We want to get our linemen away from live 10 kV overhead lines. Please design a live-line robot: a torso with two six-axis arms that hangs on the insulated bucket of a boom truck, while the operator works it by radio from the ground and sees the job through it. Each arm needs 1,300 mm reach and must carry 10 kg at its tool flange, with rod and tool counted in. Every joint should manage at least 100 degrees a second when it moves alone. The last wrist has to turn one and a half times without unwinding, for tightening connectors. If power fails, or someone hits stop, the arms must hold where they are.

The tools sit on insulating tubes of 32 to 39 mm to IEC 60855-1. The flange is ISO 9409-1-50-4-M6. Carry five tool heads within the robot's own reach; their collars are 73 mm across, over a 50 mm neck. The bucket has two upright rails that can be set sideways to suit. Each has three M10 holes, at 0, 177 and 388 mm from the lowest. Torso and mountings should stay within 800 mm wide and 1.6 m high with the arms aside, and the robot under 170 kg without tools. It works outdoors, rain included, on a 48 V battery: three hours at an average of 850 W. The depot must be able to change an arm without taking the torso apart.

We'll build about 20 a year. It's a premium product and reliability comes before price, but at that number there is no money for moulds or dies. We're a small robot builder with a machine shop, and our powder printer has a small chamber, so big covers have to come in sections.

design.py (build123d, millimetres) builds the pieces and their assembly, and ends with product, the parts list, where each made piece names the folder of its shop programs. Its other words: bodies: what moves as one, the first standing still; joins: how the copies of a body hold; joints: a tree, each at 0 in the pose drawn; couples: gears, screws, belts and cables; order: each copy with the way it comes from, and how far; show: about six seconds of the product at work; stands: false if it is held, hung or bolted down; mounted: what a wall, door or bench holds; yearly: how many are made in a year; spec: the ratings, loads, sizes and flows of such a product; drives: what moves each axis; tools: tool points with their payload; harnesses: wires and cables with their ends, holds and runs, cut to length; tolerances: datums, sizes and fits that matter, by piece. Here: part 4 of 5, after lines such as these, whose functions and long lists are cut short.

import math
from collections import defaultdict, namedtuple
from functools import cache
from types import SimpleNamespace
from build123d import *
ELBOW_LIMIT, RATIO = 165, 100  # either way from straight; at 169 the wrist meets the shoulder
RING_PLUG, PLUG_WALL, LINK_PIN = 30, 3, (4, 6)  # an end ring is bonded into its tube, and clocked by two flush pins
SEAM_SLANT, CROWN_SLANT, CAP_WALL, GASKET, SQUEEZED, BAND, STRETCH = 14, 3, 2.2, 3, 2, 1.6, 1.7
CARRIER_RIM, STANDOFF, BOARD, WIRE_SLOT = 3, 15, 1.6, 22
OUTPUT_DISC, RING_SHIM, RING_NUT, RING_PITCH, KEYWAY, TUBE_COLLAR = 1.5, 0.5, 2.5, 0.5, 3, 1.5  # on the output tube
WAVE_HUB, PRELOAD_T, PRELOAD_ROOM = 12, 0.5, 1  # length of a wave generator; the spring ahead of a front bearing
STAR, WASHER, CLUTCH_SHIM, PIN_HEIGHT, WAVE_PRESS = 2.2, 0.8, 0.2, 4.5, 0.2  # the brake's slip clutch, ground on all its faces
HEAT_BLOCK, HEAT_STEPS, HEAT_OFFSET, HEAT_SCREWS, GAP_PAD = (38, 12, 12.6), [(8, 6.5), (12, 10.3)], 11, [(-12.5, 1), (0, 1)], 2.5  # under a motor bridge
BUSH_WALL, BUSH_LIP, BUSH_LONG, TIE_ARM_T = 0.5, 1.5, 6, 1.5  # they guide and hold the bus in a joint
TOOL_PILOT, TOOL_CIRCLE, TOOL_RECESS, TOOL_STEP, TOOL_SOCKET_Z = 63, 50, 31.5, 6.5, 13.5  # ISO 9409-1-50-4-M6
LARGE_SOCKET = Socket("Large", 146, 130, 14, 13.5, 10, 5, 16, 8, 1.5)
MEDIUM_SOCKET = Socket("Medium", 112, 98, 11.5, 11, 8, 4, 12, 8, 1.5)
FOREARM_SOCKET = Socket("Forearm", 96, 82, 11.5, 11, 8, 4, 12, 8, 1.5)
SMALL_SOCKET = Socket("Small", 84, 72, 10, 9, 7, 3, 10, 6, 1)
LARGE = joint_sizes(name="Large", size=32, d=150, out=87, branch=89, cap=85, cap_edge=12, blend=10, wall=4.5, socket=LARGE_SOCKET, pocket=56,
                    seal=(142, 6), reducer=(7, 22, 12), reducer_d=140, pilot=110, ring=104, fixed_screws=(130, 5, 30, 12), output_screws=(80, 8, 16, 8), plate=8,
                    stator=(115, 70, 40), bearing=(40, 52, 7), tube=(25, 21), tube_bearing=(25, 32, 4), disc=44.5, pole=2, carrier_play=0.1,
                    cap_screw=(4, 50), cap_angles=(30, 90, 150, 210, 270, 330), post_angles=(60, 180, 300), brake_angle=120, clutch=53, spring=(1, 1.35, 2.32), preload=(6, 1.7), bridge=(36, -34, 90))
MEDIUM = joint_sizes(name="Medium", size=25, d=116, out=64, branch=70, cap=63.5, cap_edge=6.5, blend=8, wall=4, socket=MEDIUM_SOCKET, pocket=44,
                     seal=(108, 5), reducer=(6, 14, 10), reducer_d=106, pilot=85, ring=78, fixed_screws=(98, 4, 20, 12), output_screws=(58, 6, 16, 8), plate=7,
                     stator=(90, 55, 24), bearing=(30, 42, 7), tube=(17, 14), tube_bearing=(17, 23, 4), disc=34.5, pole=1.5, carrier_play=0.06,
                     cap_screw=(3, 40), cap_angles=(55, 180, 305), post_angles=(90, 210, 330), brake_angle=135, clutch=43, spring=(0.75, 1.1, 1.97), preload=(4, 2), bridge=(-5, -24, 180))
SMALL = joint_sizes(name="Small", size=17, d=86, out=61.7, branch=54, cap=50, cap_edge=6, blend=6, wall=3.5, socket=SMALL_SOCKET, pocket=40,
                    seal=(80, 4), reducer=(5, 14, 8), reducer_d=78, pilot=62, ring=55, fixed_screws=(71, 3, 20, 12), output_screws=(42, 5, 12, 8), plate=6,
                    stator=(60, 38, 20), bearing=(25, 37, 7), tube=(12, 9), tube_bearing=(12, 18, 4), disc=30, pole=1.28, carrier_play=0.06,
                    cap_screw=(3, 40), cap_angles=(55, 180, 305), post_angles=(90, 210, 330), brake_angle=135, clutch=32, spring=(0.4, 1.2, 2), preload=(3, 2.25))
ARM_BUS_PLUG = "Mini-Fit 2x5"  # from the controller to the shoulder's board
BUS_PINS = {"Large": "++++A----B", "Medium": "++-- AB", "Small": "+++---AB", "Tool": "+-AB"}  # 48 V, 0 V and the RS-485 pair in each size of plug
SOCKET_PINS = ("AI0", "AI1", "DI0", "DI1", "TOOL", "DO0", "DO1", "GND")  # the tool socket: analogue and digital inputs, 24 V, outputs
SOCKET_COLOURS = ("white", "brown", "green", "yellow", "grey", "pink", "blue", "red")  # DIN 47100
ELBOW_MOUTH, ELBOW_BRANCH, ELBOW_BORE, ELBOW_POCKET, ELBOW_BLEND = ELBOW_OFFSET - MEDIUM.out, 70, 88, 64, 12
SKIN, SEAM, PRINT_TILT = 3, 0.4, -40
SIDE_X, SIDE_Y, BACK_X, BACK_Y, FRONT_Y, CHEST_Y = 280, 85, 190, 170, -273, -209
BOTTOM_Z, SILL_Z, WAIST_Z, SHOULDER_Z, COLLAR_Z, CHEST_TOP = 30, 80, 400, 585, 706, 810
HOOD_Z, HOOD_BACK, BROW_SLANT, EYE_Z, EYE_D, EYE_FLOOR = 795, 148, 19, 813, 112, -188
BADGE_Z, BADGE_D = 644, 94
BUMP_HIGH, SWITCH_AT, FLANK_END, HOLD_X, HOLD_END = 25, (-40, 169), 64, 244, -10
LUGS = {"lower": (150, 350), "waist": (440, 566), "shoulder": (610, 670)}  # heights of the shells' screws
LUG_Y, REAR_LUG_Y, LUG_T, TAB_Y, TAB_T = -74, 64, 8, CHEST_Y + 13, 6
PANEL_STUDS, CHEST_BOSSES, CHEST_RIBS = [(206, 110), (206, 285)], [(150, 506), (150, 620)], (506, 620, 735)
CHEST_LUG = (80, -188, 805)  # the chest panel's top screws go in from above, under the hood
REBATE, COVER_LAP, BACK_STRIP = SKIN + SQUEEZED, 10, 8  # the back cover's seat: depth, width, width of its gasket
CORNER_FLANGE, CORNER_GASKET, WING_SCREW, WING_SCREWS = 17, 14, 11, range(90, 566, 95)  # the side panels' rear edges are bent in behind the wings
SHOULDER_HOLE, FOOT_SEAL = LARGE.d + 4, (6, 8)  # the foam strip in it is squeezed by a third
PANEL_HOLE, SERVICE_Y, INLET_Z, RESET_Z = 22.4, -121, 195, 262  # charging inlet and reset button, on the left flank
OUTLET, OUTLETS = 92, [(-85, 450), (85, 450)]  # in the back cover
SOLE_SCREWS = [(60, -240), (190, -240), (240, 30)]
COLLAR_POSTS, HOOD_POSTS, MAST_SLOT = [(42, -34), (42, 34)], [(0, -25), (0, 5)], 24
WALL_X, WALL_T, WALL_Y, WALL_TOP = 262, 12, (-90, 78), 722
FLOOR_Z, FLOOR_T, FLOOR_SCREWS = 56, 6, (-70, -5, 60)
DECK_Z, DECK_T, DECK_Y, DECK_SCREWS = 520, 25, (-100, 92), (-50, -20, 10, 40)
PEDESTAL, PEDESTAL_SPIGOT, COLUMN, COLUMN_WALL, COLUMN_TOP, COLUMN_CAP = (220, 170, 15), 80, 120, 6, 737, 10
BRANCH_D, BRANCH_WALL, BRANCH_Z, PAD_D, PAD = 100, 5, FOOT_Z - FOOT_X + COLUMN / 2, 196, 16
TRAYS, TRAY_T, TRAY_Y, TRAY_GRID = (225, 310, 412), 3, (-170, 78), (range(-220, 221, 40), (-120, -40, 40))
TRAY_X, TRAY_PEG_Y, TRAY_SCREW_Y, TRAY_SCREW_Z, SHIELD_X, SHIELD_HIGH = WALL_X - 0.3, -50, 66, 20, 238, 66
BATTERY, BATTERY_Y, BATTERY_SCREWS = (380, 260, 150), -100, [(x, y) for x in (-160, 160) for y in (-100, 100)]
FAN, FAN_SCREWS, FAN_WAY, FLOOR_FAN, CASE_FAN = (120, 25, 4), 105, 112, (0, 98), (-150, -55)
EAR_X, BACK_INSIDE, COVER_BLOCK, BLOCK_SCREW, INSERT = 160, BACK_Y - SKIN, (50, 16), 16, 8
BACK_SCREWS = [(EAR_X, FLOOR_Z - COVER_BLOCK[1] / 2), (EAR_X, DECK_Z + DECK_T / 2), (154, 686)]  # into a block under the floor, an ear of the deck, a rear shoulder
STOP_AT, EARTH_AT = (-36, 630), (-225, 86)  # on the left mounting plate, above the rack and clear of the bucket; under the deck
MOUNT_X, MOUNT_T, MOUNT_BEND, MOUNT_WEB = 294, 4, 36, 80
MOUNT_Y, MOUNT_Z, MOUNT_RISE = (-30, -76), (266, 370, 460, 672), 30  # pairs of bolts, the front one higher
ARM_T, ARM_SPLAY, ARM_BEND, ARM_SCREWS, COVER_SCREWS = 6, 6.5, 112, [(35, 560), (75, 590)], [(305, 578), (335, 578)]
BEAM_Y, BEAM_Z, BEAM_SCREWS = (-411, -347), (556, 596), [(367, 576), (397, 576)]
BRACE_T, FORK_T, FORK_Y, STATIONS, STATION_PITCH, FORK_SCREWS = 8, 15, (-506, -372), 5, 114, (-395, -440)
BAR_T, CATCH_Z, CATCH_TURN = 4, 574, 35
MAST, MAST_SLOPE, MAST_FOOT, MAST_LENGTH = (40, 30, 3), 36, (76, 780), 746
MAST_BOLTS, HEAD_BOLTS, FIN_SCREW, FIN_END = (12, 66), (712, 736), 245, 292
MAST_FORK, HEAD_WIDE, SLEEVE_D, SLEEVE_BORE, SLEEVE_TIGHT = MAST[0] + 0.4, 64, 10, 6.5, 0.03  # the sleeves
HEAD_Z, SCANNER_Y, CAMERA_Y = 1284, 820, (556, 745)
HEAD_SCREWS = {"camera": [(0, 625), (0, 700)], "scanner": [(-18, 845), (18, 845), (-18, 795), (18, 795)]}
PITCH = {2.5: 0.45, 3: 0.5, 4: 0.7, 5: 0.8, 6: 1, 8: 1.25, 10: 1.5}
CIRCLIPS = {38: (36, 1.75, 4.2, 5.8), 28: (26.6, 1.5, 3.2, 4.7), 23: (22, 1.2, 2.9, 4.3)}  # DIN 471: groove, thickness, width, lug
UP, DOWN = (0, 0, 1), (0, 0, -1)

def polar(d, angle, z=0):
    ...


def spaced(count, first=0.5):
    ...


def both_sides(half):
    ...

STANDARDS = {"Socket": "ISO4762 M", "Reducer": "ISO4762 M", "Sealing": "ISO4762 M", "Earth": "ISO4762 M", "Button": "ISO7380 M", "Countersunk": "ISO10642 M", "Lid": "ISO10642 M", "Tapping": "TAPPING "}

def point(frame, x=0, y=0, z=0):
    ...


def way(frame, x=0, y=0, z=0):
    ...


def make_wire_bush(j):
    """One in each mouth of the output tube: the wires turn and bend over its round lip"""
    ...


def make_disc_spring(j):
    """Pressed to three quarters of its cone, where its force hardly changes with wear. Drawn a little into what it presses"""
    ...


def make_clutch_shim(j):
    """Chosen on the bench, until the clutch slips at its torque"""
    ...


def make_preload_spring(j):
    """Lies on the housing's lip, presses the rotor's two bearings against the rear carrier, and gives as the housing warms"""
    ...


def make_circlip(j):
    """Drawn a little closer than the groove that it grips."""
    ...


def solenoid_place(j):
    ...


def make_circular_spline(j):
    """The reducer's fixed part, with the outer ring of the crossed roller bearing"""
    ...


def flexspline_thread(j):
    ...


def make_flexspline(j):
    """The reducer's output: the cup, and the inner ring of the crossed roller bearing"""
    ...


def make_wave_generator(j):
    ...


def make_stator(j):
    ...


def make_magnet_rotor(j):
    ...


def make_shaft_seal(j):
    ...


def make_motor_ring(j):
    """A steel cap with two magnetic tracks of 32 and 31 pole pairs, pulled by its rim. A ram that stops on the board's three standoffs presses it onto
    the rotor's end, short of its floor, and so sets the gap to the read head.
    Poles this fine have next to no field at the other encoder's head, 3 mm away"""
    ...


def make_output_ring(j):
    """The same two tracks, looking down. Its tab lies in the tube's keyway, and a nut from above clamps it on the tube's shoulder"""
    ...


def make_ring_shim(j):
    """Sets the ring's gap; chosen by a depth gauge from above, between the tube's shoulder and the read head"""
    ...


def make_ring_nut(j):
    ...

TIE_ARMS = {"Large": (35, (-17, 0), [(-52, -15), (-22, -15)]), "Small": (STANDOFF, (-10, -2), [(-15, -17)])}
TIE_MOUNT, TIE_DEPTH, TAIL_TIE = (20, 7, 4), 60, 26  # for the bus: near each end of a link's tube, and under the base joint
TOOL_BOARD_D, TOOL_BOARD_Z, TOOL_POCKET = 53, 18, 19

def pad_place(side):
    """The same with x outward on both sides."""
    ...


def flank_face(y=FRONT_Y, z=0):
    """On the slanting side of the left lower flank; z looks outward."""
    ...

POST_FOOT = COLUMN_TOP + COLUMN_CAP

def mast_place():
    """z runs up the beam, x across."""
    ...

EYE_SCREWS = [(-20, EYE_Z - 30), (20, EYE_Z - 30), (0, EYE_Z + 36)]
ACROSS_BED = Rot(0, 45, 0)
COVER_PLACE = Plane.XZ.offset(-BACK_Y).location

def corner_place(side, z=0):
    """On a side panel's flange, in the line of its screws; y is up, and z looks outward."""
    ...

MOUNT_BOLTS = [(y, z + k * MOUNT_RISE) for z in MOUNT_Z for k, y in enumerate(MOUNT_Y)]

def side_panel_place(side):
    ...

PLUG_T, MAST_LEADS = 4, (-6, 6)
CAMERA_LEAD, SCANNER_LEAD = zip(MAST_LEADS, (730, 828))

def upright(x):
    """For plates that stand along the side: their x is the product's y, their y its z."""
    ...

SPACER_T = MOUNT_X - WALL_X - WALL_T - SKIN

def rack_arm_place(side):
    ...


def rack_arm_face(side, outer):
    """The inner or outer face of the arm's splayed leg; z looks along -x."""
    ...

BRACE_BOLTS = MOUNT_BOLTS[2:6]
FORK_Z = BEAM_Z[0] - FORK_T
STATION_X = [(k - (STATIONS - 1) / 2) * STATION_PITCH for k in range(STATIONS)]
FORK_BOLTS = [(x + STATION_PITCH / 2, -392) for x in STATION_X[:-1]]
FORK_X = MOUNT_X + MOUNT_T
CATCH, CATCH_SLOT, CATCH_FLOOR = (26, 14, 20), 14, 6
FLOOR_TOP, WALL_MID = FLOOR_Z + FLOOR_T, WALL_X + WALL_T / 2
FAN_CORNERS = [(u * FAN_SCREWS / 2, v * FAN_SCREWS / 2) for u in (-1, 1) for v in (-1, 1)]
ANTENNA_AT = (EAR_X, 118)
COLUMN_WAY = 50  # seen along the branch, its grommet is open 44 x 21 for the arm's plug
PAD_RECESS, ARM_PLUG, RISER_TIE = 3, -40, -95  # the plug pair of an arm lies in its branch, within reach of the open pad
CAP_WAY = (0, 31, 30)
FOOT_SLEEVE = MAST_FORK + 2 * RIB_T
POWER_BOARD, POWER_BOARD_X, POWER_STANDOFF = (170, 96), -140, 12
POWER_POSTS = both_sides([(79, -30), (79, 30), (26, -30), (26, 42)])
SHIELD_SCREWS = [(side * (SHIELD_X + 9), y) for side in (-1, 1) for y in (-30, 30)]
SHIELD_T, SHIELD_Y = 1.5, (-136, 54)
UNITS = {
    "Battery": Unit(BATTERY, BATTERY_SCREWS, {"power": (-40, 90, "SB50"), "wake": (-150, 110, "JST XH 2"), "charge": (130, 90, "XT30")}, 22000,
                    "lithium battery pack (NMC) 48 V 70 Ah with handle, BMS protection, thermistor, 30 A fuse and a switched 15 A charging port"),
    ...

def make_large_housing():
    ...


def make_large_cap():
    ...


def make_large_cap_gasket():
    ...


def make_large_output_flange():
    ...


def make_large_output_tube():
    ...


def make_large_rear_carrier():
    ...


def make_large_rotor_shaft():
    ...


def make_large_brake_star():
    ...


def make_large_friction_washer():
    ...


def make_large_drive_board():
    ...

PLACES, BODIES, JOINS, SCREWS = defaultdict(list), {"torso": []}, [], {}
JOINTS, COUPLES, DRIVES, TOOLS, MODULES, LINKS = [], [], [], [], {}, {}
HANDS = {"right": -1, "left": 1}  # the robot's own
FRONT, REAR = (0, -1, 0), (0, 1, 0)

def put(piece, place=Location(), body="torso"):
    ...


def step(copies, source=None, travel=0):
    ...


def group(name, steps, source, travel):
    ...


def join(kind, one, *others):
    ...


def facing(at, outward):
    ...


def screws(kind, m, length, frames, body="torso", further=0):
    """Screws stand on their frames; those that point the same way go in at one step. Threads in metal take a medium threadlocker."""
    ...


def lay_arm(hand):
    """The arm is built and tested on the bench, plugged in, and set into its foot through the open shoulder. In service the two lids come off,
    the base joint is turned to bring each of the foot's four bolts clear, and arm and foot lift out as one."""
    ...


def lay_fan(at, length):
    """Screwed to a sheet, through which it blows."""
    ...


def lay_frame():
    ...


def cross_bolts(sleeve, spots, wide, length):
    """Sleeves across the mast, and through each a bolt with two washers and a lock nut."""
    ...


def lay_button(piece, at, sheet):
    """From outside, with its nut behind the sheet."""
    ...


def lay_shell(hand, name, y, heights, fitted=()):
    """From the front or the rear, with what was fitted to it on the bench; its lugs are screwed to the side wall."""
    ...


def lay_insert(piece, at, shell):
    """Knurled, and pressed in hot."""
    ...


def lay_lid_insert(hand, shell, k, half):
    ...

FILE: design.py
def lay_shells():
    mast, nut = put("Mast", mast_place()), put("Rivet nut", mast_place() * facing((0, MAST[1] / 2, FIN_SCREW), FRONT))
    join("crimp", mast, nut)
    steps = [*group("mast", [step(mast), step(nut, way(mast_place(), y=1), 20)], way(mast_place(), z=1), 120), *cross_bolts("Mast sleeve", MAST_BOLTS, FOOT_SLEEVE, 65)]
    for hand, side in HANDS.items():
        steps += [{"put": [put(f"{hand.title()} collar")], "path": [(side * MAST_SLOT, 0, 1), (0, 0, 320)]}, *screws("Button", 4, 12, [Pos(side * x, y, POST_FOOT + 4) for x, y in COLLAR_POSTS])]
        service = [one for piece, z in (("Charging inlet", INLET_Z), ("Reset button", RESET_Z)) if side > 0 for one in lay_button(piece, flank_face(SERVICE_Y, z).location, SKIN)]
        steps += [*lay_shell(hand, "lower flank", LUG_Y, LUGS["lower"], service), *lay_shell(hand, "waist flank", LUG_Y, LUGS["waist"]), *lay_shell(hand, "front shoulder", LUG_Y, LUGS["shoulder"])]
        steps += screws("Button", 4, 10, [facing((side * x, y, FLOOR_Z - 4), DOWN) for x, y in SOLE_SCREWS])
        steps += [*[lay_lid_insert(hand, "collar", 0, half) for half in (-1, 1)], lay_lid_insert(hand, "front shoulder", 1, -1)]
    panel = put("Front panel", Plane((0, FRONT_Y, SILL_Z), x_dir=UP, z_dir=REAR).location)
    studs = [put("Stud M4x12", facing((x, FRONT_Y, z), REAR)) for x, z in both_sides(PANEL_STUDS)]
    chest, badge, eye = put("Chest panel", Rot(-PRINT_TILT, 0, 0)), put("Badge", Pos(0, CHEST_Y + 0.8, BADGE_Z) * Rot(90, 0, 0)), Pos(0, EYE_FLOOR, EYE_Z) * Rot(90, 0, 0)
    top, saddle, bezels = put("Hood"), put("Mast shoe"), [put(f"{hand.title()} bezel", Rot(-PRINT_TILT, 0, 0)) for hand in HANDS]
    bezels.append(put("Sill bezel", ACROSS_BED.inverse()))
    join("glue", panel, *bezels)
    join("press", panel, *studs)
    join("glue", chest, badge)
    join("glue", top, saddle)
    return [*steps, *group("chest", [step(chest), step(badge, FRONT, 20), step([put("Chest camera", eye), put("Chest dome", eye * Pos(0, 0, 15))], FRONT, 60),
                                     *screws("Button", 4, 10, [facing((x, EYE_FLOOR + SKIN, z), REAR) for x, z in EYE_SCREWS])], FRONT, 60),
            *screws("Tapping", 3.5, 16, [*[facing((x, TAB_Y + TAB_T, z), REAR) for x, z in both_sides(CHEST_BOSSES)], *[Pos(x, y, z + TAB_T) for x, y, z in both_sides([CHEST_LUG])]]),
            *group("front", [step(panel), step(studs, FRONT, 20), *[step(bezel, FRONT, 20) for bezel in bezels]], FRONT, 60),
            step([put("Lock nut M4", facing((x, FRONT_Y + 6, z), REAR)) for x, z in both_sides(PANEL_STUDS)], REAR, 15),
            step(top, UP, 200), step(saddle, UP, 60), *screws("Button", 4, 12, [Pos(x, y, POST_FOOT + 4) for x, y in HOOD_POSTS])]


def lay_head():
    along, top = way(mast_place(), z=1), Pos(0, 0, HEAD_Z)
    head = [step(put("Head bracket")), step([put("Scanner", top * Pos(0, SCANNER_Y, 0)), put("Scanner dome", top * Pos(0, SCANNER_Y, 63))], UP, 30),
            step([put("Mast camera", top), put("Mast camera front", top)], UP, 120),
            *screws("Button", 4, 12, [facing((x, y, HEAD_Z - 6), DOWN) for spots in HEAD_SCREWS.values() for x, y in spots])]
    plug = put("Mast plug", mast_place() * Pos(0, 0, MAST_LENGTH - PLUG_T))
    apron, fin, seal = put("Mast apron"), put("Mast fin"), put("Mast seal", mast_place() * Pos(0, 0, FIN_END))
    join("glue", "Mast-1", plug)
    join("glue", apron, "Hood-1", "Right collar-1", "Left collar-1")
    join("glue", fin, seal, "Mast shoe-1")  # the fin's foot is bedded in silicone
    return [step(plug, along, 20), step(apron, REAR, 60), step(fin, along, 900), step(seal, along, 500),
            *screws("Button", 4, 12, [mast_place() * facing((0, MAST[1] / 2 + 2.5, FIN_SCREW), REAR)]),
            *group("head", head, along, 150), *cross_bolts("Head sleeve", HEAD_BOLTS, HEAD_WIDE, 80)]


def lay_electrics():
    steps = []
    for k, (z, units) in enumerate(zip(TRAYS, TRAY_LOADS)):
        built = [step(put("Tray", Pos(0, 0, z)))]
        for name, x, y in units:
            built += [step(put(name, Pos(x, y, z + TRAY_T)), UP, 90), *screws("Button", 4, 10, [facing((x + u, y + v, z), DOWN) for u, v in UNITS[name].feet])]
        if k == 0:
            posts = [Pos(POWER_BOARD_X + x, y, z + TRAY_T) for x, y in POWER_POSTS]
            built += [step([put("Tray standoff", at) for at in posts], UP, 30), step(put("Power board", Pos(POWER_BOARD_X, 0, z + TRAY_T + POWER_STANDOFF)), UP, 70),
                      *screws("Button", 3, 6, [at * Pos(0, 0, POWER_STANDOFF + BOARD) for at in posts])]
        if k == 2:
            roof = Pos(0, 0, z + TRAY_T + SHIELD_HIGH)
            nuts = [put("Lock nut M4", roof * Pos(*CASE_FAN) * facing((x, y, -SHIELD_T), DOWN)) for x, y in FAN_CORNERS]
            built += [*group("case", [step(put("Shield case", roof * Rot(0, 180, 0))), *lay_fan(roof * Pos(*CASE_FAN), 12), step(nuts, DOWN, 15)], UP, 80),
                      *screws("Button", 3, 6, [Pos(x, y, z + TRAY_T + SHIELD_T) for x, y in SHIELD_SCREWS])]
        steps += [*group(f"tray {k + 1}", built, REAR, 360), *screws("Button", 4, 12, [facing((side * (TRAY_X - TRAY_T), TRAY_SCREW_Y, z + TRAY_SCREW_Z), (-side, 0, 0)) for side in (-1, 1)])]
    for hand, side in HANDS.items():
        inner, outer, out = side * (WALL_X + WALL_T), side * (WALL_X + WALL_T + SKIN), (side, 0, 0)
        switch = put("Isolator", facing((inner, *SWITCH_AT), out)) if side > 0 else put("Power button", facing((outer, *SWITCH_AT), out))
        nut = put("Switch nut", facing((max(inner, outer), *SWITCH_AT), (1, 0, 0)))
        panel, corner = put("Stop panel" if side > 0 else "Side panel", side_panel_place(side)), corner_place(side)
        nuts = [put("Rivet nut", corner_place(side, z) * Rot(180, 0, 0)) for z in WING_SCREWS]
        gasket = put("Corner gasket", corner if side > 0 else corner * Pos(0, 0, GASKET) * Rot(0, 180, 0))
        join("crimp", panel, *nuts)
        join("glue", panel, gasket)
        steps += group(hand + " side", [step(panel), step(nuts, way(corner, z=1), 20), step(gasket, way(corner, z=1), 20), step(switch, (-1, 0, 0), 50), step(nut, (1, 0, 0), 40)], out, 90)
        inserts = [lay_insert("Insert", facing((side * BACK_SCREWS[2][0], BACK_INSIDE, BACK_SCREWS[2][1]), REAR), f"{hand.title()} rear shoulder"), lay_lid_insert(hand, "rear shoulder", 1, 1)]
        steps += lay_shell(hand, "rear shoulder", REAR_LUG_Y, LUGS["shoulder"], inserts)
    return [*steps, step(put("Battery", Pos(0, BATTERY_Y, FLOOR_TOP)), REAR, 420), *screws("Button", 6, 16, [facing((x, y + BATTERY_Y, FLOOR_Z), DOWN) for x, y in BATTERY_SCREWS])]


def lay_back():
    cover, filters = put("Back cover", COVER_PLACE), [put("Outlet filter", Plane((x, BACK_Y, z), x_dir=(-1, 0, 0), z_dir=REAR).location) for x, z in OUTLETS]
    gasket = put("Back gasket")
    join("glue", cover, gasket, *filters)
    return [*group("back", [step(cover), step(filters, REAR, 20), step(gasket, FRONT, 20)], REAR, 120), *screws("Button", 5, 12, [facing((x, BACK_Y, z), REAR) for x, z in both_sides(BACK_SCREWS)]),
            *screws("Button", 4, 16, [corner_place(side, z) * Pos(0, 0, REBATE) for side in (-1, 1) for z in WING_SCREWS])]


def lay_rack():
    slant, arms, sides, braces = math.degrees(math.atan2(MOUNT_RISE, MOUNT_Y[1] - MOUNT_Y[0])), [], [], []
    for hand, side in HANDS.items():
        out, seat = (side, 0, 0), lambda x, thick: upright(side * (x + thick / 2) - thick / 2)
        bolts = lambda spots, x, length: screws("Button", 8, length, [facing((side * x, y, z), out) for y, z in spots])
        flip = Rot(90 + 90 * side, 0, 0)
        arms += [step(put(f"{hand.title()} rack arm", rack_arm_place(side)), out, 30), *screws("Countersunk", 6, 20, [rack_arm_face(side, True) * Pos(x, z) * flip for x, z in BEAM_SCREWS])]
        mount = put(f"{hand.title()} mounting plate", seat(MOUNT_X, MOUNT_T))
        mounting = group("left mount", [step(mount), *lay_button("Stop button", facing((FORK_X, *STOP_AT), out), MOUNT_T)], out, 50) if side > 0 else [step(mount, out, 40)]
        sides += [step([put("Spacer", seat(MOUNT_X - SPACER_T, SPACER_T) * Pos(MOUNT_Y[0], z) * Rot(0, 0, slant)) for z in MOUNT_Z], out, 30),
                  *mounting, *bolts([b for b in MOUNT_BOLTS if b not in BRACE_BOLTS], FORK_X, 35)]
        braces += [*screws("Countersunk", 5, 10, [facing((side * FORK_X, -s, z), out) for s, z in ARM_SCREWS]), step(put(f"{hand.title()} rack cover", Rot(-PRINT_TILT, 0, 0)), out, 60),
                   *screws("Tapping", 3.5, 16, [rack_arm_face(side, False) * Pos(s, z) * Rot(180, 0, 0) * flip for s, z in COVER_SCREWS]),
                   step(put("Rack brace", seat(FORK_X, BRACE_T)), out, 40), *bolts(BRACE_BOLTS, FORK_X + BRACE_T, 45),
                   *screws("Button", 4, 20, [facing((side * (FORK_X + BRACE_T), y, FORK_Z + FORK_T / 2), out) for y in FORK_SCREWS])]
    catches = [Pos(x, BEAM_Y[0] - BAR_T, CATCH_Z) * Rot(90, 0, 0) * Rot(0, 0, CATCH_TURN) for x in STATION_X]
    rack = [step(put("Rack beam")), *arms, step(put("Rack bar", Plane.XZ.offset(-BEAM_Y[0]).location), FRONT, 20), step([put("Tool catch", at) for at in catches], FRONT, 20),
            *screws("Socket", 4, 20, [at * Pos(0, 0, CATCH_FLOOR) for at in catches]), step(put("Fork plate", Pos(0, 0, FORK_Z)), DOWN, 80),
            *screws("Button", 6, 30, [facing((x, y, FORK_Z), DOWN) for x, y in FORK_BOLTS])]
    return [*sides, *group("rack", rack, FRONT, 300), *braces]


AXES = ("base", "shoulder", "elbow", "wrist 1", "wrist 2", "wrist 3")
BEARINGS = {LARGE.bearing: 6808, MEDIUM.bearing: 6806, SMALL.bearing: 6805, LARGE.tube_bearing: 6705, MEDIUM.tube_bearing: 6703, SMALL.tube_bearing: 6701}
MOTOR_AMPS = {"Large": 19, "Medium": 14, "Small": 4.3}  # at rated torque
# Rated: the motor's 3.7, 1.8 and 0.55 N m through 100:1 at 75%, under the reducer's mean load; peak: the controller's limit, under the reducer's peak
RATINGS = {"Large": {"rated": 275, "peak": 330, "speed": 120}, "Medium": {"rated": 135, "peak": 150, "speed": 180}, "Small": {"rated": 41, "peak": 56, "speed": 180}}
TRAY_LOADS = [[("Contactor", -20, 0), ("Contactor", 60, 0), ("Safety relay", 140, 0), ("Converter", 220, 0)], [("Arm controller", -120, -50), ("Arm controller", 120, -50)],
              [("Computer", -140, -40), ("Network switch", 60, -40), ("Radio", 200, -40)]]
PADS, RISERS = {}, {}
ORDER = [*lay_frame(), step(put("Antenna", Pos(*ANTENNA_AT, DECK_Z + DECK_T)), UP, 30), *screws("Earth", 4, 10, [facing((*EARTH_AT, DECK_Z), DOWN)])]
ORDER += [*lay_shells(), *lay_head(), *lay_electrics(), *lay_rack(), *lay_arm("right"), *lay_arm("left"), *lay_back()]


# ------------------------------------------------------------------ wiring
# Rails
#   BATTERY, FUSED  48 V 28 A from the pack, through the isolator and F1 (30 A); the pack is charged in place, at 15 A through the inlet
#   +48V            48 V 18 A an arm (36 A for 3 s) and 25 A for both, through both contactors, F2 or F3 (20 A) and the arm's controller, then from
#                   drive board to drive board. One large joint at rated torque and top speed takes all of it: the controller slows a path that asks more
#   WRIST, FLANGE   48 V behind 8 A on the elbow's board, and behind 1 A on the last wrist's; the tool board makes the socket's 24 V 0.6 A of it
#   +24V            24 V 6.7 A of the converter's 10 A (F4, 7.5 A): computer and its fan (F5), network switch (F6), floor fan (F8), and on F7 the safety relay,
#                   the contactors' coils and the controllers' logic, which so keeps each joint's turn count through a stop
#   PoE             48 V 0.3 A a port from the switch: radio, chest camera, mast camera, scanner
#   +12V, +3V3      0.3 A and 0.1 A, made on each drive board: gates, brake and encoders; logic
#   GND             meets the frame at the power board and each housing at its drive board; the "bonding" lead ties the board's tray to the deck
# Drivers and inputs
#   each motor      the bridge of its joint's drive board, by the "motor" harness to J3
#   each brake      Q1 of that board, by the "brake" harness to J4. Once pulled, it is held by pulses at half its current (0.6 W); it falls in when
#                   the bus sinks under 34 V, whatever the firmware does
#   each encoder    read heads U5 (motor) and U6 (output) on that board, which reports over RS-485 in the "bus" harness, terminated in controller and tool board
#   stop button and radio stop: two channels each into the safety relay. It tells both controllers at once, which ramp down and discharge their
#                   buses, and drops both contactors 0.5 s later. Only a reset, by button or radio, with both mirror contacts shut brings power back
#   cameras and scanner: a network cable each to the switch, and on to the computer
FREE = {  # free lengths from hold to hold
    "battery": [90, 185, 105, 120, 165], "contactor loop": [140, 110, 52, 115], "contactor link": [80], "right supply": [155], "left supply": [145, 85, 95],
    "converter": [135, 150, 125, 95], "computer supply": [100, 165], "switch supply": [95, 150, 105], "safety supply": [115, 125, 125, 50], "coils": [195, 85],
    "arm stops": [85, 120, 90, 130], "stop button": [355, 125, 65], "radio stop": [150, 90], "reset button": [125, 135], "charging": [115, 115, 130], "floor fan": [225, 95],
    "case fan": [120], "bonding": [140, 85, 145], "power button": [160, 105], "aerial": [160], "computer network": [200], "right controller network": [210],
    "chest camera network": [735], "mast camera network": [1365], "scanner network": [1465], "left controller network": [205], "radio network": [100],
    "Large motor": [90], "Large brake": [50], "Medium motor": [95], "Medium brake": [45], "Small motor": [75], "Small brake": [45], "riser": [105, 480, 46], "base bus": [280, 210, 27],
    "shoulder bus": [70, 235, 27], "elbow bus": [205, 335, 185], "wrist 1 bus": [350, 330, 160], "wrist 2 bus": [18, 160, 41], "wrist 3 bus": [18, 160, 41], "tool bus": [27, 115, 15], "tool socket": [34],
}
HARNESSES = []


def harness(name, after, ends, runs, holds=None, kind=None, cover=None, **conductors):
    """Puts the free lengths of its kind into the runs; cover: one for all runs, or one for each."""
    free = iter(FREE.get(kind or name, [0] * 20))
    runs = [[item for stop in run[:-1] for item in ([stop, next(free)] if isinstance(stop, str) else [stop])] + run[-1:] for run in runs]
    covers = cover if isinstance(cover, tuple) else [cover] * len(runs)
    HARNESSES.append({"name": name, "after": after, "ends": ends, "holds": holds or {}, "runs": [{"via": run, "cover": over} if over else run for run, over in zip(runs, covers)], **conductors})


def end(copy, by, frame, **words):
    """The wires leave along the frame's z, side by side along its y."""
    return {"on": copy, "by": by, "at": point(frame), "out": way(frame, z=1), "row": way(frame, y=1), **words}


def header(board, ref, **words):
    return {"board": board, "ref": ref, **words}


def port(copy, socket, **words):
    name, number = copy.rsplit("-", 1)
    x, z, plug = UNITS[name].sockets[socket]
    return end(copy, plug, PLACES[name][int(number) - 1] * Plane((x, UNITS[name].size[1] / 2, z), x_dir=UP, z_dir=REAR).location, **words)


def ties(d, *spots):
    """Holds t, u, v for a bundle of diameter d that lies along the bar at a tray's rear edge: tray, x, and the side of the bar."""
    beside = {"behind": (d / 2 + 0.3, TRAY_T / 2), "over": (-2.5, TRAY_T + d / 2 + 0.3), "under": (-2.5, -d / 2 - 0.3)}
    return {name: {"tie": f"Tray-{tray}", "at": (x, TRAY_Y[1] + beside[side][0], TRAYS[tray - 1] + beside[side][1]), "along": (1, 0, 0)} for name, (tray, x, side) in zip("tuv", spots)}


def tape(on, at, along):
    return {"g": {"by": "tape", "on": on, "at": at, "along": along}}


def on_mount(mount, at, d, **words):
    return {"tie": mount, "at": point(at, z=TIE_MOUNT[2] + d / 2 + 0.3), "along": way(at, x=1), **words}


def on_tie_arm(m, d, **words):
    high, (x, y), _ = TIE_ARMS[m.j.name]
    return {"tie": m.tie_arm, "at": point(m.at, x, y, m.j.board + BOARD + high + TIE_ARM_T + d / 2 + 0.2), "along": way(m.at, x=1), **words}


def link_ties(body, d):
    """Holds t and u for a bundle of diameter d on a link's two mounts, tied while the link lies on the bench."""
    *mounts, last_ring = LINKS[body]
    return {hold: on_mount(mount, at, d, after=last_ring) for hold, (mount, at) in zip("tu", mounts)}


def pairs(nets, size, amps, pins=None, start="a", to="b"):
    """Red and black by turns; pins: at both ends, where they don't count up from 1."""
    return [[net, f"{start}.{a}", f"{to}.{b}", f"{size} {('red', 'black')[k % 2]}", amps] for k, (net, (a, b)) in enumerate(zip(nets, pins or [(n, n) for n in range(1, 9)]))]


def bus(start, finish, gauge, amps, plus="+48V", wire="silicone"):
    """Between two sizes of plug, one wire to a contact: 48 V and 0 V share the current among their pins. Where the far plug has half as many, every second cavity stays empty."""
    pins = lambda plug, mark: [k for k, one in enumerate(BUS_PINS[plug], 1) if one == mark][::BUS_PINS[plug].count(mark) // BUS_PINS[finish].count(mark)]
    share, fine = round(amps / len(pins(start, "+")), 2), max(gauge, 22)
    nets = [("+", plus, gauge, "red", share), ("-", "GND", gauge, "black", share), ("A", "A", fine, "white", 0.05), ("B", "B", fine, "blue", 0.05)]
    return [[net, f"a.{a}", f"b.{b}", f"AWG{size} {wire} {colour}", load] for mark, net, size, colour, load in nets for a, b in zip(pins(start, mark), pins(finish, mark))]


# Tops of the loops over a drive board (x, y, height): motor, brake, bus from the hollow shaft, bus to the branch; the motor's wire, two to a phase
LOOPS = {"Large": ((43, -19, 32), (-9, 41, 19), (-17, 0, 40), (51, 14.5, 40), "AWG18 silicone"),
         "Medium": ((16, -17, 27), (-16, 30, 18), (-14, -2, 24), (33, 15, 27), "AWG20 silicone"),
         "Small": ((15, -13, 19), (-15, 25, 18), (-11, -2, 20), (21.5, 11.5, 20), "AWG24 silicone")}
TORSION = "PTFE flex"  # fine strands under a thin, slippery wall
TAIL_LOOP = [(28, 10, -8), (0, 34, 6), (-34, 14, 10), (-26, -28, 12), (14, -38, 14), (44, -14, 24)]  # in the foot: the slack with which an arm is plugged in while it hangs on the hoist


def loop(m, k):
    x, y, high = LOOPS[m.j.name][k]
    return point(m.at, x, y, m.j.board + high)


def wire_joint(label):
    m = MODULES[label]
    j, size, amps = m.j, LOOPS[m.j.name][4], MOTOR_AMPS[m.j.name] / 2
    leads, coil = m.at * Pos(j.leads, -3, j.motor + j.stator[2]), m.at * solenoid_place(j) * Pos(12.5, 0, 10)
    harness(label + " motor", m.board, {"a": end(m.stator, "lead", leads, pitch=2.4), "b": header(m.board, "J3")}, [["a", point(leads, z=26), loop(m, 0), "b"]], kind=j.name + " motor",
            wires=[[p, f"a.{k}", f"b.{k}", f"{size} {dict(U='red', V='white', W='black')[p]}", amps] for k, p in enumerate("UUVVWW", 1)])
    harness(label + " brake", m.board, {"a": end(m.solenoid, "lead", coil, pitch=1.5), "b": header(m.board, "J4")}, [["a", point(coil, z=12), loop(m, 1), "b"]], kind=j.name + " brake",
            wires=pairs(("+12V", "BRAKE"), "AWG26 silicone", 0.2))


def by_shaft(m):
    """From the board down the hollow shaft."""
    return [loop(m, 2), *[point(m.at, z=z) for z in (m.j.tube_end + 3, m.j.web, m.j.dish - 3)]]


def by_branch(m):
    """From the board down its slot and into the branch."""
    return [loop(m, 3), point(m.at, m.j.room / 2 - 9, 4, m.j.board + 6), point(m.at, m.j.room / 2 - 5, 2, m.j.ledge + 6), point(m.at, m.j.room / 2 + 4, 0, 3)]


def wire_arm(hand):
    arm, side, m = MODULES[hand], HANDS[hand], [MODULES[f"{hand} {name}"] for name in AXES]
    for name in AXES:
        wire_joint(f"{hand} {name}")
    shaft = lambda k: header(m[k].board, "J1", keyed="it alone comes out of the hollow shaft", fitted_in_place=True)
    branch = lambda k: header(m[k].board, "J2", keyed="it alone comes out of the slot")
    trays, (mount, mount_at, tube), pad = "@tray 3", RISERS[hand], pad_place(side)
    pair = pad * Pos(BRANCH_D / 2 - BRANCH_WALL - 9, 0, ARM_PLUG)
    riser = [(side * 112, 92, 368), (side * 102, 90, 400), "t", (side * 58, 92, 450), (side * 52, 85, 482), (side * 45, 55, 499), (side * 20, -3, 530), (side * 24, 0, 620), (side * COLUMN / 2, 0, BRANCH_Z), "u"]
    harness(hand + " riser", "@pedestal", {"a": port(f"Arm controller-{(3 + side) // 2}", "arm", after=trays), "b": end(tube, ARM_BUS_PLUG, pair * Rot(180, 0, 0), mates=f"{hand} base bus.a")},
            [["a", *riser, "b"]], {"t": {**ties(7.2, (3, side * 80, "behind"))["t"], "after": trays}, "u": on_mount(mount, mount_at, 7.2)}, "riser", "twisted", wires=bus("Large", "Large", 20, 18))
    # Through a joint of a full turn each way the wires lie loose, tied on both sides; only A and B are laid as a slack pair. On the 150, 110 and 105 mm
    # that lie along the axis they twist by 2,400 (AWG22), 3,300 (AWG24) and 3,400 (AWG26) degrees a metre, and bear 2,990, 3,440 and 3,950
    down = lambda k: ["t", *by_shaft(m[k])[1:]]
    into = lambda k: [by_branch(m[k])[-1], "u"]
    sides = lambda k, beyond, d: {"t": on_tie_arm(m[k], d), "u": on_mount(beyond.mount, beyond.mount_at, d)}
    tail = [point(pad, *spot) for spot in TAIL_LOOP]
    grip = {"by": m[5].grommet, "at": point(m[5].at, z=SMALL.dish + 1), "along": way(m[5].at, z=1), "after": f"@{hand} flange"}
    links = [(end(tube, ARM_BUS_PLUG, pair, mates=f"{hand} riser.b", after=f"@{hand} arm"), down(0)[::-1], shaft(0), sides(0, arm, 4.4), bus("Large", "Large", 22, 18, wire=TORSION)),
             (branch(0), [loop(m[0], 3), *(down(1) + into(0))[::-1]], shaft(1), sides(1, m[0], 4.4), bus("Large", "Large", 22, 18, wire=TORSION)),
             (branch(1), [*by_branch(m[1]), "t", "u", *by_branch(m[2])[::-1]], branch(2), link_ties(hand + " upper arm", 6.3), bus("Large", "Medium", 18, 18)),
             (shaft(2), [*by_shaft(m[2]), point(arm.corner, 12, 0, -12), point(arm.corner, ELBOW_BRANCH), "t", "u", *by_branch(m[3])[::-1]], branch(3), link_ties(hand + " forearm", 4.6),
              bus("Small", "Small", 24, 8, "WRIST>+48V")),
             *[(shaft(k), [*down(k), *into(k + 1), loop(m[k + 1], 3)], branch(k + 1), sides(k, m[k + 1], 3.4), bus("Small", "Small", 24, amps, wire=TORSION)) for k, amps in ((3, 8), (4, 5))],
             (header(m[5].board, "J5", after=f"@{hand} flange"), [*down(5)[:-1], "u"], header(arm.board, "J1"), {"t": on_tie_arm(m[5], 2.1, after=f"@{hand} flange"), "u": grip},
              bus("Tool", "Tool", 26, 0.5, "FLANGE>+48V", TORSION))]
    for k, (a, points, b, holds, wires) in enumerate(links):
        name = (*AXES, "tool")[k] + " bus"
        runs = [["a", *points, "b"]] if k else [["a", *tail, "u"], ["u", *points, "b"]]
        harness(f"{hand} {name}", arm.board if k == 6 else f"@{hand} {AXES[k]} joint", {"a": a, "b": b}, runs, holds, name, {0: ("braid", None), 2: "twisted", 3: "twisted"}.get(k), wires=wires)
    harness(hand + " tool socket", arm.board, {"a": end(arm.socket, "lead", arm.socket_at * Pos(0, 0, -8) * Rot(180, 0, 0), pitch=0.8), "b": header(arm.board, "J2", fitted_in_place=True)},
            [["a", point(arm.face, 16, 0, TOOL_SOCKET_Z), point(arm.face, 11, -1, TOOL_BOARD_Z + 1), "b"]], kind="tool socket",
            wires=[[net, f"a.{k}", f"b.{k}", f"AWG28 PTFE {colour}", 0.6 if k > 4 else 0.02] for k, (net, colour) in enumerate(zip(SOCKET_PINS, SOCKET_COLOURS), 1)])

def wire_torso():
    power, last = lambda ref, **words: header("Power board-1", ref, **words), "@tray 3"
    lead = lambda name, a, points, b, after=last, holds=None, **conductors: harness(name, after, {"a": a, "b": b}, [["a", *points, "b"]], holds, **conductors)
    heavy, fine, relay = "AWG12 silicone", "AWG22 flex", "Safety relay-1"
    isolator = end("Isolator-1", "ferrule", Plane((238, SWITCH_AT[0] + 21, SWITCH_AT[1]), x_dir=UP, z_dir=REAR).location, pitch=12)
    harness("battery", "Battery-1", {"a": port("Battery-1", "power"), "s": isolator, "b": power("J1", keyed="the only male XT60")},
            [["a", (-40, 100, 158), "y"], ["y", (-62, 100, 280), (-76, 55, 294), "b"], ["y", (-5, 100, 214), "t", "u", (222, 62, 190), (236, 25, 171), "s"]],
            {"y": {"at": (-40, 114, 200), "along": UP}, **ties(9.2, (1, 45, "under"), (1, 160, "under"))},
            wires=[["PACK", "a.1", "s.1", heavy + " red", 28], ["BATTERY", "s.2", "b.2", heavy + " red", 28], ["GND", "a.2", "b.1", heavy + " black", 28]])
    harness("contactor loop", last, {"a": power("J2", keyed="black housing"), "b": port("Contactor-1", "in"), "c": port("Contactor-2", "out")},
            [["a", (-96, 52, 288), (-82, 80, 278), (-52, 82, 270), "b"], ["a", (-96, 42, 299), "t", "u", (66, 92, 292), "c"]], ties(4.6, (2, -40, "under"), (2, 10, "under")),
            wires=[["FUSED", "a.2", "b.1", heavy + " red", 25], ["DRIVES", "a.1", "c.1", heavy + " orange", 25]])
    lead("contactor link", port("Contactor-1", "out"), [(20, 82, 270)], port("Contactor-2", "in"), wires=pairs(["BETWEEN"], heavy, 25))
    supplies = [([(-137, 60, 292), (-155, 102, 314)], None), ([(-118, 60, 292), (-114, 98, 308), "t", "u", (50, 94, 332)], ties(7.3, (2, -72, "over"), (2, 8, "over")))]
    for k, (hand, (points, holds)) in enumerate(zip(HANDS, supplies)):
        lead(hand + " supply", power(f"J{3 + k}", keyed="either fits"), points, port(f"Arm controller-{k + 1}", "power"), holds=holds,
             wires=pairs((hand.upper(), "GND"), "AWG14 silicone", 18, [(2, 2), (1, 1)]))
    lead("converter", power("J5"), [(-157, 55, 278), (-146, 84, 245), "t", "u", "v", (196, 92, 240)], port("Converter-1", "power"), holds=ties(6.6, *[(1, x, "behind") for x in (-109, 32, 150)]), cover="ties",
         wires=pairs(("CONVERTER", "GND"), "AWG16 flex", 4.2, [(4, 1), (3, 2)]) + pairs(("+24V", "GND"), "AWG16 flex", 6.7, [(1, 3), (2, 4)]))
    lead("computer supply", power("J6", keyed="either fits"), [(-208, 50, 280), (-222, 82, 298), "t", (-190, 88, 335), (-197, 88, 418)], port("Computer-1", "power"),
         holds=ties(3.5, (2, -207, "behind")), wires=pairs(("COMPUTER", "GND"), "AWG20 flex", 2.7))
    lead("switch supply", power("J7", keyed="either fits"), [(-195, 50, 282), "t", (-142, 80, 335), (-130, 74, 395), "u", (-34, 90, 416)], port("Network switch-1", "power"),
         holds=ties(3.5, (2, -162, "behind"), (3, -88, "under")), wires=pairs(("NETWORK", "GND"), "AWG20 flex", 2.1))
    lead("safety supply", power("J8", keyed="red housing"), [(-173, 48, 268), (-158, 70, 245), "t", "u", "v"], port(relay, "power"), holds=ties(3.1, *[(1, x, "over") for x in (-120, 0, 120)]),
         wires=pairs(("SAFETY", "GND"), fine, 1.7))
    both = lambda nets, amps: [wire for k, to in enumerate("bc") for wire in pairs([net.format(k + 1) for net in nets], fine, amps, [(4 * k + n, n) for n in range(1, 5)], to=to)]
    harness("coils", last, {"a": port(relay, "coils"), "b": port("Contactor-1", "coil", keyed="either fits"), "c": port("Contactor-2", "coil", keyed="either fits")},
            [["a", (110, 85, 242), (0, 85, 242), "b"], ["a", (93, 72, 242), "c"]], wires=both(("K{}", "GND", "MIRROR{}A", "MIRROR{}B"), 0.2))
    harness("arm stops", last, {"a": port(relay, "arms"), "b": port("Arm controller-1", "stop"), "c": port("Arm controller-2", "stop", keyed="yellow housing")},
            [["a", (110, 84, 285), "t", "u", (-80, 88, 330), "b"], ["a", (118, 90, 282), (134, 92, 322), "c"]], ties(3.7, (2, 76, "behind"), (2, -36, "behind")),
            wires=both(("LOGIC{}", "GND", "HALT{}A", "HALT{}B"), 0.6))
    channels = lambda name, *more: pairs([*[f"{name}{k}{pole}" for k in (1, 2) for pole in "AB"], *more], fine, 0.05)
    tail = lambda piece, by, deep, pitch: end(piece + "-1", by, PLACES[piece][0] * Pos(0, 0, -deep) * Rot(180, 0, 0), pitch=pitch)
    lead("stop button", tail("Stop button", "ferrule", 36, 4), [(222, -15, 612), (192, 82, 560), (186, 102, 525), (140, 86, 440), "t", (174, 84, 360), "u"],
         port(relay, "button", keyed="red housing"), "@left mount", ties(3.7, (3, 160, "behind"), (2, 156, "behind")), cover="ties", wires=channels("STOP"))
    lead("radio stop", port("Radio-1", "stop"), [(208, 88, 410), (216, 84, 335), "t", (168, 84, 280)], port(relay, "radio"), holds=ties(4.6, (2, 198, "behind")),
         wires=channels("RADIO", "RESTARTA", "RESTARTB"))
    lead("reset button", tail("Reset button", "lead", 28, 3), [(215, -100, 255), "g", (186, 55, 236), (180, 72, 242)], port(relay, "reset"),
         "@tray 1", tape("Tray-1", (186, -30, TRAYS[0] + TRAY_T + 1.5), REAR), wires=pairs(("RESETA", "RESETB"), "AWG24 flex", 0.05))
    lead("charging", tail("Charging inlet", "lead", 28, 6), [(220, -90, 202), "g", (224, 55, 218), "t", (140, 72, 175)], port("Battery-1", "charge"),
         "Battery-1", tape("Tray-1", (222, -20, TRAYS[0] - 3), REAR) | ties(5.8, (1, 200, "under")), wires=pairs(("CHARGE+", "CHARGE-"), "AWG16 silicone", 15))
    lead("floor fan", end("Fan-1", "lead", facing((FLOOR_FAN[0] - 45, FLOOR_FAN[1], FLOOR_Z), UP), pitch=1.5), [(-60, 98, 90), (-130, 86, 205), "t", (-188, 70, 240), (-185, 48, 262)], power("J9"),
         "Battery-1", ties(2.8, (1, -162, "behind")), wires=pairs(("FAN", "GND"), "AWG24 flex", 0.2))
    lead("case fan", end("Fan-2", "lead", PLACES["Fan"][1] * facing((0, FAN[0] / 2 - 1, 9), REAR), pitch=1.5), [(CASE_FAN[0], 50, 490), (CASE_FAN[0], 72, 468)], port("Computer-1", "fan"),
         wires=pairs(("BLOWER", "GND"), "AWG24 flex", 0.2))
    lug = lambda copy, at, stud, out: {"on": copy, "by": "ring M4", "at": at, "out": out, "row": stud}
    lead("bonding", lug("Tray-1", (TRAY_T - TRAY_X, TRAY_SCREW_Y, TRAYS[0] + TRAY_SCREW_Z), (1, 0, 0), REAR), [(-246, 94, 275), (-248, 88, 330), "g", (-238, 84, 402), "t", (-180, 88, 440), (-188, 86, 505)],
         lug("Earth screw M4x10-1", (*EARTH_AT, DECK_Z), DOWN, (1, 0, 0)), holds=tape("Right side wall-1", (2 - WALL_X, 74, 365), UP) | ties(3.6, (3, -207, "behind")),
         wires=[["FRAME", "a.1", "b.1", "2.5 mm2 green-yellow"]])
    lead("power button", tail("Power button", "lead", 32, 3), [(-222, -20, 172), (-220, 55, 205), "t", (-160, 66, 185)], port("Battery-1", "wake"),
         "Battery-1", ties(3.1, (1, -200, "under")), wires=pairs(("WAKE", "GND"), fine, 0.05))
    lead("aerial", end("Antenna-1", "lead", facing((ANTENNA_AT[0] + 10, ANTENNA_AT[1], DECK_Z + DECK_T + 10), (1, 0, 0))), [(202, 115, 525), (218, 100, 458)], port("Radio-1", "aerial"),
         cables=[{"kind": "coax", "d": 2.8, "from": "a", "to": "b", "amps": 0.05}])
    rise = lambda x, u, v: [(x, 112, 445), (0.9 * x, 122, 478), (0.3 * x, 70, 494), (u, v, 535), (u, v + 12, 690)]
    mast = lambda x, *head: [(x, 35, POST_FOOT - 5), *[point(mast_place(), x, -9, s) for s in (8, 70, MAST_LENGTH / 2, MAST_LENGTH - 40, MAST_LENGTH + 2)], *[(x, y, z) for y, z in head]]
    sensor = lambda copy, at, out: end(copy, "lead", facing(at, out))
    network = [("computer", [(-15, 122, 435), (-95, 122, 435)], port("Computer-1", "net")), ("right controller", [(20, 100, 433), (-14, 126, 397), (-48, 100, 360)], port("Arm controller-1", "net")),
               ("chest camera", [*rise(44, 0, -8), (0, 23, POST_FOOT - 5), (16, 10, 795), (16, -40, 808), (4, -140, EYE_Z)], sensor("Chest camera-1", (0, EYE_FLOOR, EYE_Z), REAR)),
               ("mast camera", [*rise(66, -8, 18), *mast(MAST_LEADS[0], (718, 1252))], sensor("Mast camera-1", (*CAMERA_LEAD, HEAD_Z), DOWN)),
               ("scanner", [*rise(88, 8, 18), *mast(MAST_LEADS[1], (730, 1248), (805, 1252))], sensor("Scanner-1", (*SCANNER_LEAD, HEAD_Z), DOWN)),
               ("left controller", [(120, 125, 420), (178, 122, 368)], port("Arm controller-2", "net")), ("radio", [(157, 108, 437)], port("Radio-1", "net"))]
    # The sensors' leads are threaded through mast and pedestal as each sensor goes on, and only plugged at this step
    for k, (name, points, b) in enumerate(network, 1):
        lead(name + " network", port("Network switch-1", f"port{k}", keyed="any port will do", fitted_in_place=b["by"] == "lead"), points, b,
             cables=[{"kind": "Cat6 screened slim cable", "d": 4, "from": "a", "to": "b", "amps": 0.3}])


wire_torso()
for hand in HANDS:
    wire_arm(hand)

# ------------------------------------------------------------------ the list of pieces
YELLOW, BLACK, GREY = "#fbb814 paint", "#29292b paint", "#626266 paint"
ALUMINIUM, SHEET, LAMINATE = "aluminium 6061-T6", "aluminium 5052-H32", "phenolic laminate"
PIECES = {}


def made(material, finish, *names):
    PIECES.update({name: {"folder": name.lower().replace(" ", "_"), "material": material, "finish": finish} for name in names})


def bought(name, sold_as, finish=None, grams=None, threads=None, **words):
    PIECES[name] = {key: value for key, value in dict(bought=sold_as, finish=finish, grams=grams, threads=threads, **words).items() if value}


def thread(m, at, deep, male=False, pitch=None):
    return {"male": male, "d": m, "pitch": pitch or PITCH[m], "from": list(at), "to": [at[0], at[1], at[2] + deep]}


def handed(*names):
    return [f"{hand.title()} {name}" for name in names for hand in HANDS]


# Motor's rating; grams of stator, rotor, circular spline, flexspline, wave generator. Each winding makes 41 V or less at its joint's top speed
CATALOGUE = {"Large": ("3.7 N m 2000 rpm", 880, 190, 1350, 900, 300), "Medium": ("1.8 N m 3000 rpm", 370, 90, 620, 420, 150), "Small": ("0.55 N m 3000 rpm", 190, 50, 370, 250, 90)}
REDUCERS = {"Large": "281 N m mean, 433 peak, 841 momentary", "Medium": "140 N m mean, 204 peak, 369 momentary", "Small": "51 N m mean, 70 peak, 143 momentary"}
# Newtons on the clutch, which runs in MoS2 paste (friction 0.08 to 0.14 on ground faces). At the joint it slips at 330 to 580, 140 to 250 and 46 to 81 N m:
# above the 262, 121 and 30 of arm and payload and, even divided by the reducer's 75%, under what it bears for a moment. 0.2 of wear takes up to 7% off a disc spring
CLUTCH = {"Large": 900, "Medium": 500, "Small": 210}
PRELOAD = {"Large": 250, "Medium": 150, "Small": 90}  # newtons on the rotor's bearings: more than the wave generator pulls at peak torque; in braking it pushes, against the carrier
for j in (LARGE, MEDIUM, SMALL):
    size, (rating, *grams) = j.name, CATALOGUE[j.name]
    made("aluminium A356", YELLOW, f"{size} housing")
    made("PA12", YELLOW, f"{size} cap")
    made("foam", "#f0ac12 rubber", f"{size} cap gasket")  # closed-cell silicone
    made(ALUMINIUM, "anodised aluminium", f"{size} output flange", f"{size} output tube", f"{size} rear carrier")
    made("alloy steel 42CrMo4", "blackened steel", f"{size} rotor shaft")
    made("stainless steel 420", "stainless steel", f"{size} brake star")
    made("phosphor bronze", "bronze", f"{size} friction washer")
    made("FR4", "green", f"{size} drive board")
    motor = f"frameless servo motor {j.stator[0]} x {j.stator[2]}, 48 V {MOTOR_AMPS[size]} A {rating}"
    reducer = f"strain wave reducer size {j.size} high-torque, {RATIO}:1, hollow, with crossed roller bearing, {REDUCERS[size]}"
    tracks = f"magnetic nonius encoder ring {j.disc} on a steel hub, 32/31 pole pairs, poles {j.pole} mm"
    bought(f"{size} stator", motor, "copper", grams[0])
    bought(f"{size} magnet rotor", motor, "nickel", grams[1])
    bought(f"{size} circular spline", reducer, "steel", grams[2])
    bought(f"{size} flexspline", reducer, "steel", grams[3], [thread(j.output_screws[1], polar(j.output_screws[0], a, j.output), flexspline_thread(j)) for a in spaced(j.output_screws[3])])
    bought(f"{size} wave generator", reducer, "steel", grams[4])
    bought(f"{size} shaft seal", f"radial shaft seal NBR {j.socket.spigot} x {j.seal[0]} x {j.seal[1]}", "black rubber", material="rubber NBR")
    bought(f"{size} motor encoder ring", f"{tracks}, bore {j.tail}", "dark grey", round(j.tail * 0.28))
    bought(f"{size} output encoder ring", f"{tracks}, bore {j.neck} with a tab", "dark grey", round(j.disc * 0.28))
    bought(f"{size} ring shim", f"shim ring {j.neck} x {j.neck + 2.5} x {RING_SHIM}, from a set of 0.3 to 0.8", "steel", material="spring steel")
    bought(f"{size} ring nut", f"thin hexagon nut M{j.neck}x{RING_PITCH}", "nickel", round(j.neck / 7), [thread(j.neck, (0, 0, 0), RING_NUT, False, RING_PITCH)])
    bought(f"{size} wire bush", f"flanged cable bush PTFE for a {j.tube[1]} bore", "white plastic", material="PTFE")
    bought(f"{size} clutch shim", f"shim ring {j.tail} x {j.tail + 7} x {CLUTCH_SHIM}, from a set of 0.1 to 0.4", "steel", material="spring steel")
    piece, kind = ("wave washer", "wave spring washer") if j is SMALL else ("disc spring", "disc spring")
    bought(f"{size} {piece}", f"{kind} {j.tail + 0.4} x {j.clutch} x {j.spring[0]}, free height {j.spring[2]}, {CLUTCH[size]} N at {j.spring[1]} mm", "blackened steel", material="spring steel", flexible=True)
    bought(f"{size} preload spring", f"wave spring washer {j.bearing[1] - 6} x {j.bearing[1] - 0.5} x {PRELOAD_T}, {j.preload[0]} waves, free height {j.preload[1]}, {PRELOAD[size]} N at {PRELOAD_ROOM} mm", "blackened steel", material="spring steel", flexible=True)
    bought(f"{size} circlip", f"circlip DIN 471 {j.tail} x {CIRCLIPS[j.tail][1]}", "blackened steel", material="spring steel", flexible=True)
for socket in (LARGE_SOCKET, MEDIUM_SOCKET, FOREARM_SOCKET, SMALL_SOCKET):
    bought(f"{socket.name} band", f"flat sealing band EPDM {socket.neck} x {socket.band}", "#fbb814 rubber", material="rubber EPDM")
    bought(f"{socket.name} O-ring", f"ORING {socket.spigot - 2 * socket.cord:g}x{socket.cord}")
for (bore, outside, width), number in BEARINGS.items():
    for which in ("inner", "outer"):
        bought(f"Bearing {number} {which} ring", f"ball bearing {number}-2RS C3, {bore} x {outside} x {width}", "steel", material="bearing steel 100Cr6")
made("aluminium A356", YELLOW, "Elbow housing")
made(ALUMINIUM, YELLOW, "Arm foot", "Tool flange", "Upper arm tube", "Forearm tube", "Shoulder end ring", "Elbow end ring", "Forearm end ring", "Wrist end ring")
made(ALUMINIUM, BLACK, "Clamp post", "Clamp saddle", "Clamp cap", "Rack brace", "Rack bar")
made(ALUMINIUM, "anodised aluminium", "Floor plate", "Deck", "Cover block", "Spacer", "Tool catch", *handed("side wall"))
made(ALUMINIUM, "aluminium", "Pedestal foot", "Pedestal column", "Pedestal branch", "Pedestal cap", "Pedestal rib", "Shoulder pad", "Mast cheek", "Tray ledge", "Battery guide", "Heat block")
made(SHEET, "aluminium", "Tray", "Shield case")
made(SHEET, BLACK, "Front panel", "Side panel", "Stop panel", "Large tie arm", "Small tie arm", *handed("rack arm"))
made("mild steel S235", GREY, *handed("mounting plate"))  # masked where the mounting bolts clamp, as are side panels and rack braces
made("PA12", YELLOW, "Hood", "First shoulder lid", "Second shoulder lid", *handed("lower flank", "waist flank", "front shoulder", "rear shoulder", "rack cover"))
made("PA12", BLACK, "Chest panel", "Mast shoe", "Mast fin", "Mast apron", "Head bracket", "Sill bezel", *handed("collar", "bezel"))
made("ASA", "#29292b plastic", "Back cover")
made(LAMINATE, BLACK, "Mast")
made(LAMINATE, YELLOW, "Rack beam")
made("acetal (POM)", "#29292b plastic", "Fork plate")
made("stainless steel 304", "stainless steel", "Badge", "Mast sleeve", "Head sleeve")
made("rubber EPDM", "black rubber", "Mast plug", "Mast seal")
made("foam", "#f0ac12 rubber", "Lid gasket")  # closed-cell silicone
made("foam", "black rubber", "Corner gasket")  # closed-cell EPDM
made("FR4", "green", "Power board", "Tool board")
for name, unit in UNITS.items():
    bought(name, unit.bought, "#3d5a80 paint" if name == "Battery" else "light grey paint", unit.grams, [thread(6 if name == "Battery" else 4, (x, y, 0), 12) for x, y in unit.feet])
for piece, (kind, m, length) in SCREWS.items():
    bought(piece, STANDARDS[kind] + f"{m}x{length}", {"Reducer": "blackened steel", "Lid": YELLOW}.get(kind, "black stainless steel"))
for name in ("4x10", "6x12", "8x20", "10x24"):
    bought("Dowel " + name, "ISO2338 " + name)
bought("Link pin", "ISO2338 {}x{}".format(*LINK_PIN), YELLOW)
bought("Lock nut M4", "ISO10511 M4")
bought("Lock nut M6", "ISO7040 M6", "black stainless steel")
bought("Washer M6", "ISO7089 M6", "black stainless steel")
bought("Stud M4x12", "STUD M4x12", BLACK)
for name, length in (("Joint standoff", STANDOFF), ("Tray standoff", POWER_STANDOFF), ("Tall standoff", TIE_ARMS["Large"][0])):
    bought(name, f"steel hexagon standoff M3 x {length}, male-female", "zinc steel", length / 5, [thread(3, (0, 0, 0), -8, True), thread(3, (0, 0, length), -7)])
bought("Insert", f"INSERT M5x{INSERT}")
bought("Lid insert", f"INSERT M4x{INSERT}")
bought("Rivet nut", "thin-head rivet nut M4 x 11", "stainless steel", 1.3, [thread(4, (0, 0, 0), 11)])
bought("Column grommet", f"rubber grommet for a {COLUMN_WAY} hole in a {COLUMN_WALL} wall", "black rubber", material="rubber EPDM")
bought("Cap grommet", f"rubber grommet for a {CAP_WAY[2]} hole in a {COLUMN_CAP} wall", "black rubber", material="rubber EPDM")
for name, grams in (("Brake solenoid", 14), ("Brake pin", 1.4)):
    bought(name, "brake solenoid 12 V 2.4 W with spring-loaded pin, hardened to 58 HRC", "zinc steel", grams)
bought("Tool socket", "M8 panel socket, 8 poles, IP67, 30 V 1.5 A, with leads", "nickel", 4, [thread(8, (0, 0, 0), -8, True, 1)])
bought("Scanner", "laser scanner, PoE 12 W", "white plastic", 900, [thread(4, (x, y - SCANNER_Y, 0), 8) for x, y in HEAD_SCREWS["scanner"]])
bought("Scanner dome", "laser scanner, PoE 12 W", "#14584c plastic", 120)
bought("Mast camera", "outdoor network camera with sun shield, PoE 6 W", "white plastic", 620, [thread(4, (x, y, 0), 8) for x, y in HEAD_SCREWS["camera"]])
bought("Mast camera front", "outdoor network camera with sun shield, PoE 6 W", "#29292b plastic", 180)
bought("Chest camera", "dome network camera, PoE 5 W", "#d8d8d8 plastic", 260, [thread(4, (x, z - EYE_Z, 0), 8) for x, z in EYE_SCREWS])
bought("Chest dome", "dome network camera, PoE 5 W", "#18181a plastic", 120)
bought("Antenna", "stud-mounted 5 GHz antenna with lead", "black plastic", 60, [thread(6, (0, 0, 0), -10, True)])
bought("Power button", "push button 22 mm, IP67, 48 V 2 A", "#e8e8e8 plastic", 45, [thread(22, (0, 0, 0), -32, True, 1)])
bought("Stop button", "emergency stop button 22 mm, two break contacts 24 V 3 A", "red plastic", 60, [thread(22, (0, 0, 0), -36, True, 1)])
bought("Reset button", "push button 22 mm, IP67, 24 V 2 A, with leads", "blue plastic", 30, [thread(22, (0, 0, 0), -28, True, 1)])
bought("Charging inlet", "charging socket 22 mm, 2 poles, IP67, 60 V 20 A, with screw cap and leads", "black plastic", 40, [thread(22, (0, 0, 0), -28, True, 1)])
bought("Fan", "fan 120 x 25, 24 V 4 W, 130 m3/h, IP55, with guard and filter mat", "black plastic", 170)
bought("Outlet filter", f"louvred outlet filter for a {OUTLET} x {OUTLET} opening, IP54, self-adhesive", "#29292b plastic", 60)
bought("Foot seal", "self-adhesive closed-cell foam strip {} x {}".format(*FOOT_SEAL), "#f0ac12 rubber", material="foam")
bought("Tool lead grommet", f"slit strain relief grommet for a 2 mm lead in a {SMALL.tube[1]} bore", "black rubber", material="rubber EPDM")
bought("Back gasket", f"self-adhesive closed-cell foam strip {GASKET} x {BACK_STRIP}", "black rubber", material="foam")
bought("Gap pad", f"soft insulating thermal gap pad 6 W/mK, {HEAT_BLOCK[0]} x {HEAT_BLOCK[1]} x {GAP_PAD}, self-adhesive", "grey rubber", material="silicone")
bought("Tie mount", "bonded cable tie mount {} x {} x {}".format(*TIE_MOUNT), "white plastic", 0.6)
bought("Isolator", "battery isolator switch 60 V 63 A", "black plastic", 160, [thread(22, (0, 0, 0), 10, True, 1)])
bought("Switch nut", "panel nut M22x1", "nickel", 8, [thread(22, (0, 0, 0), 4, False, 1)])


def both_arms(right, left, seconds):
    return {"move": {f"{hand} {axis}": turn for hand, turns in zip(HANDS, (right, left)) for axis, turn in zip(AXES, turns)}, "seconds": seconds}


def copies(name, piece):
    return [place * piece for place in PLACES[name]]


if __name__ == "__main__":
    assembly = Compound(children=[
        *copies("Large housing", make_large_housing()),  # Large housing
        *copies("Large cap", make_large_cap()),  # Large cap
        *copies("Large cap gasket", make_large_cap_gasket()),  # Large cap gasket
        *copies("Large output flange", make_large_output_flange()),  # Large output flange
        *copies("Large output tube", make_large_output_tube()),  # Large output tube
        *copies("Large rear carrier", make_large_rear_carrier()),  # Large rear carrier
        *copies("Large rotor shaft", make_large_rotor_shaft()),  # Large rotor shaft
        *copies("Large brake star", make_large_brake_star()),  # Large brake star
        *copies("Large friction washer", make_large_friction_washer()),  # Large friction washer
        *copies("Large drive board", make_large_drive_board()),  # Large drive board
        *copies("Large stator", make_stator(LARGE)),  # Large stator
        *copies("Large magnet rotor", make_magnet_rotor(LARGE)),  # Large magnet rotor
        *copies("Large circular spline", make_circular_spline(LARGE)),  # Large circular spline
        *copies("Large flexspline", make_flexspline(LARGE)),  # Large flexspline
        *copies("Large wave generator", make_wave_generator(LARGE)),  # Large wave generator
        *copies("Large shaft seal", make_shaft_seal(LARGE)),  # Large shaft seal
        *copies("Large motor encoder ring", make_motor_ring(LARGE)),  # Large motor encoder ring
        *copies("Large output encoder ring", make_output_ring(LARGE)),  # Large output encoder ring
        *copies("Large disc spring", make_disc_spring(LARGE)),  # Large disc spring
        *copies("Large preload spring", make_preload_spring(LARGE)),  # Large preload spring
        *copies("Large circlip", make_circlip(LARGE)),  # Large circlip
        *copies("Large clutch shim", make_clutch_shim(LARGE)),  # Large clutch shim
        *copies("Large ring shim", make_ring_shim(LARGE)),  # Large ring shim
        *copies("Large ring nut", make_ring_nut(LARGE)),  # Large ring nut
        *copies("Large wire bush", make_wire_bush(LARGE)),  # Large wire bush
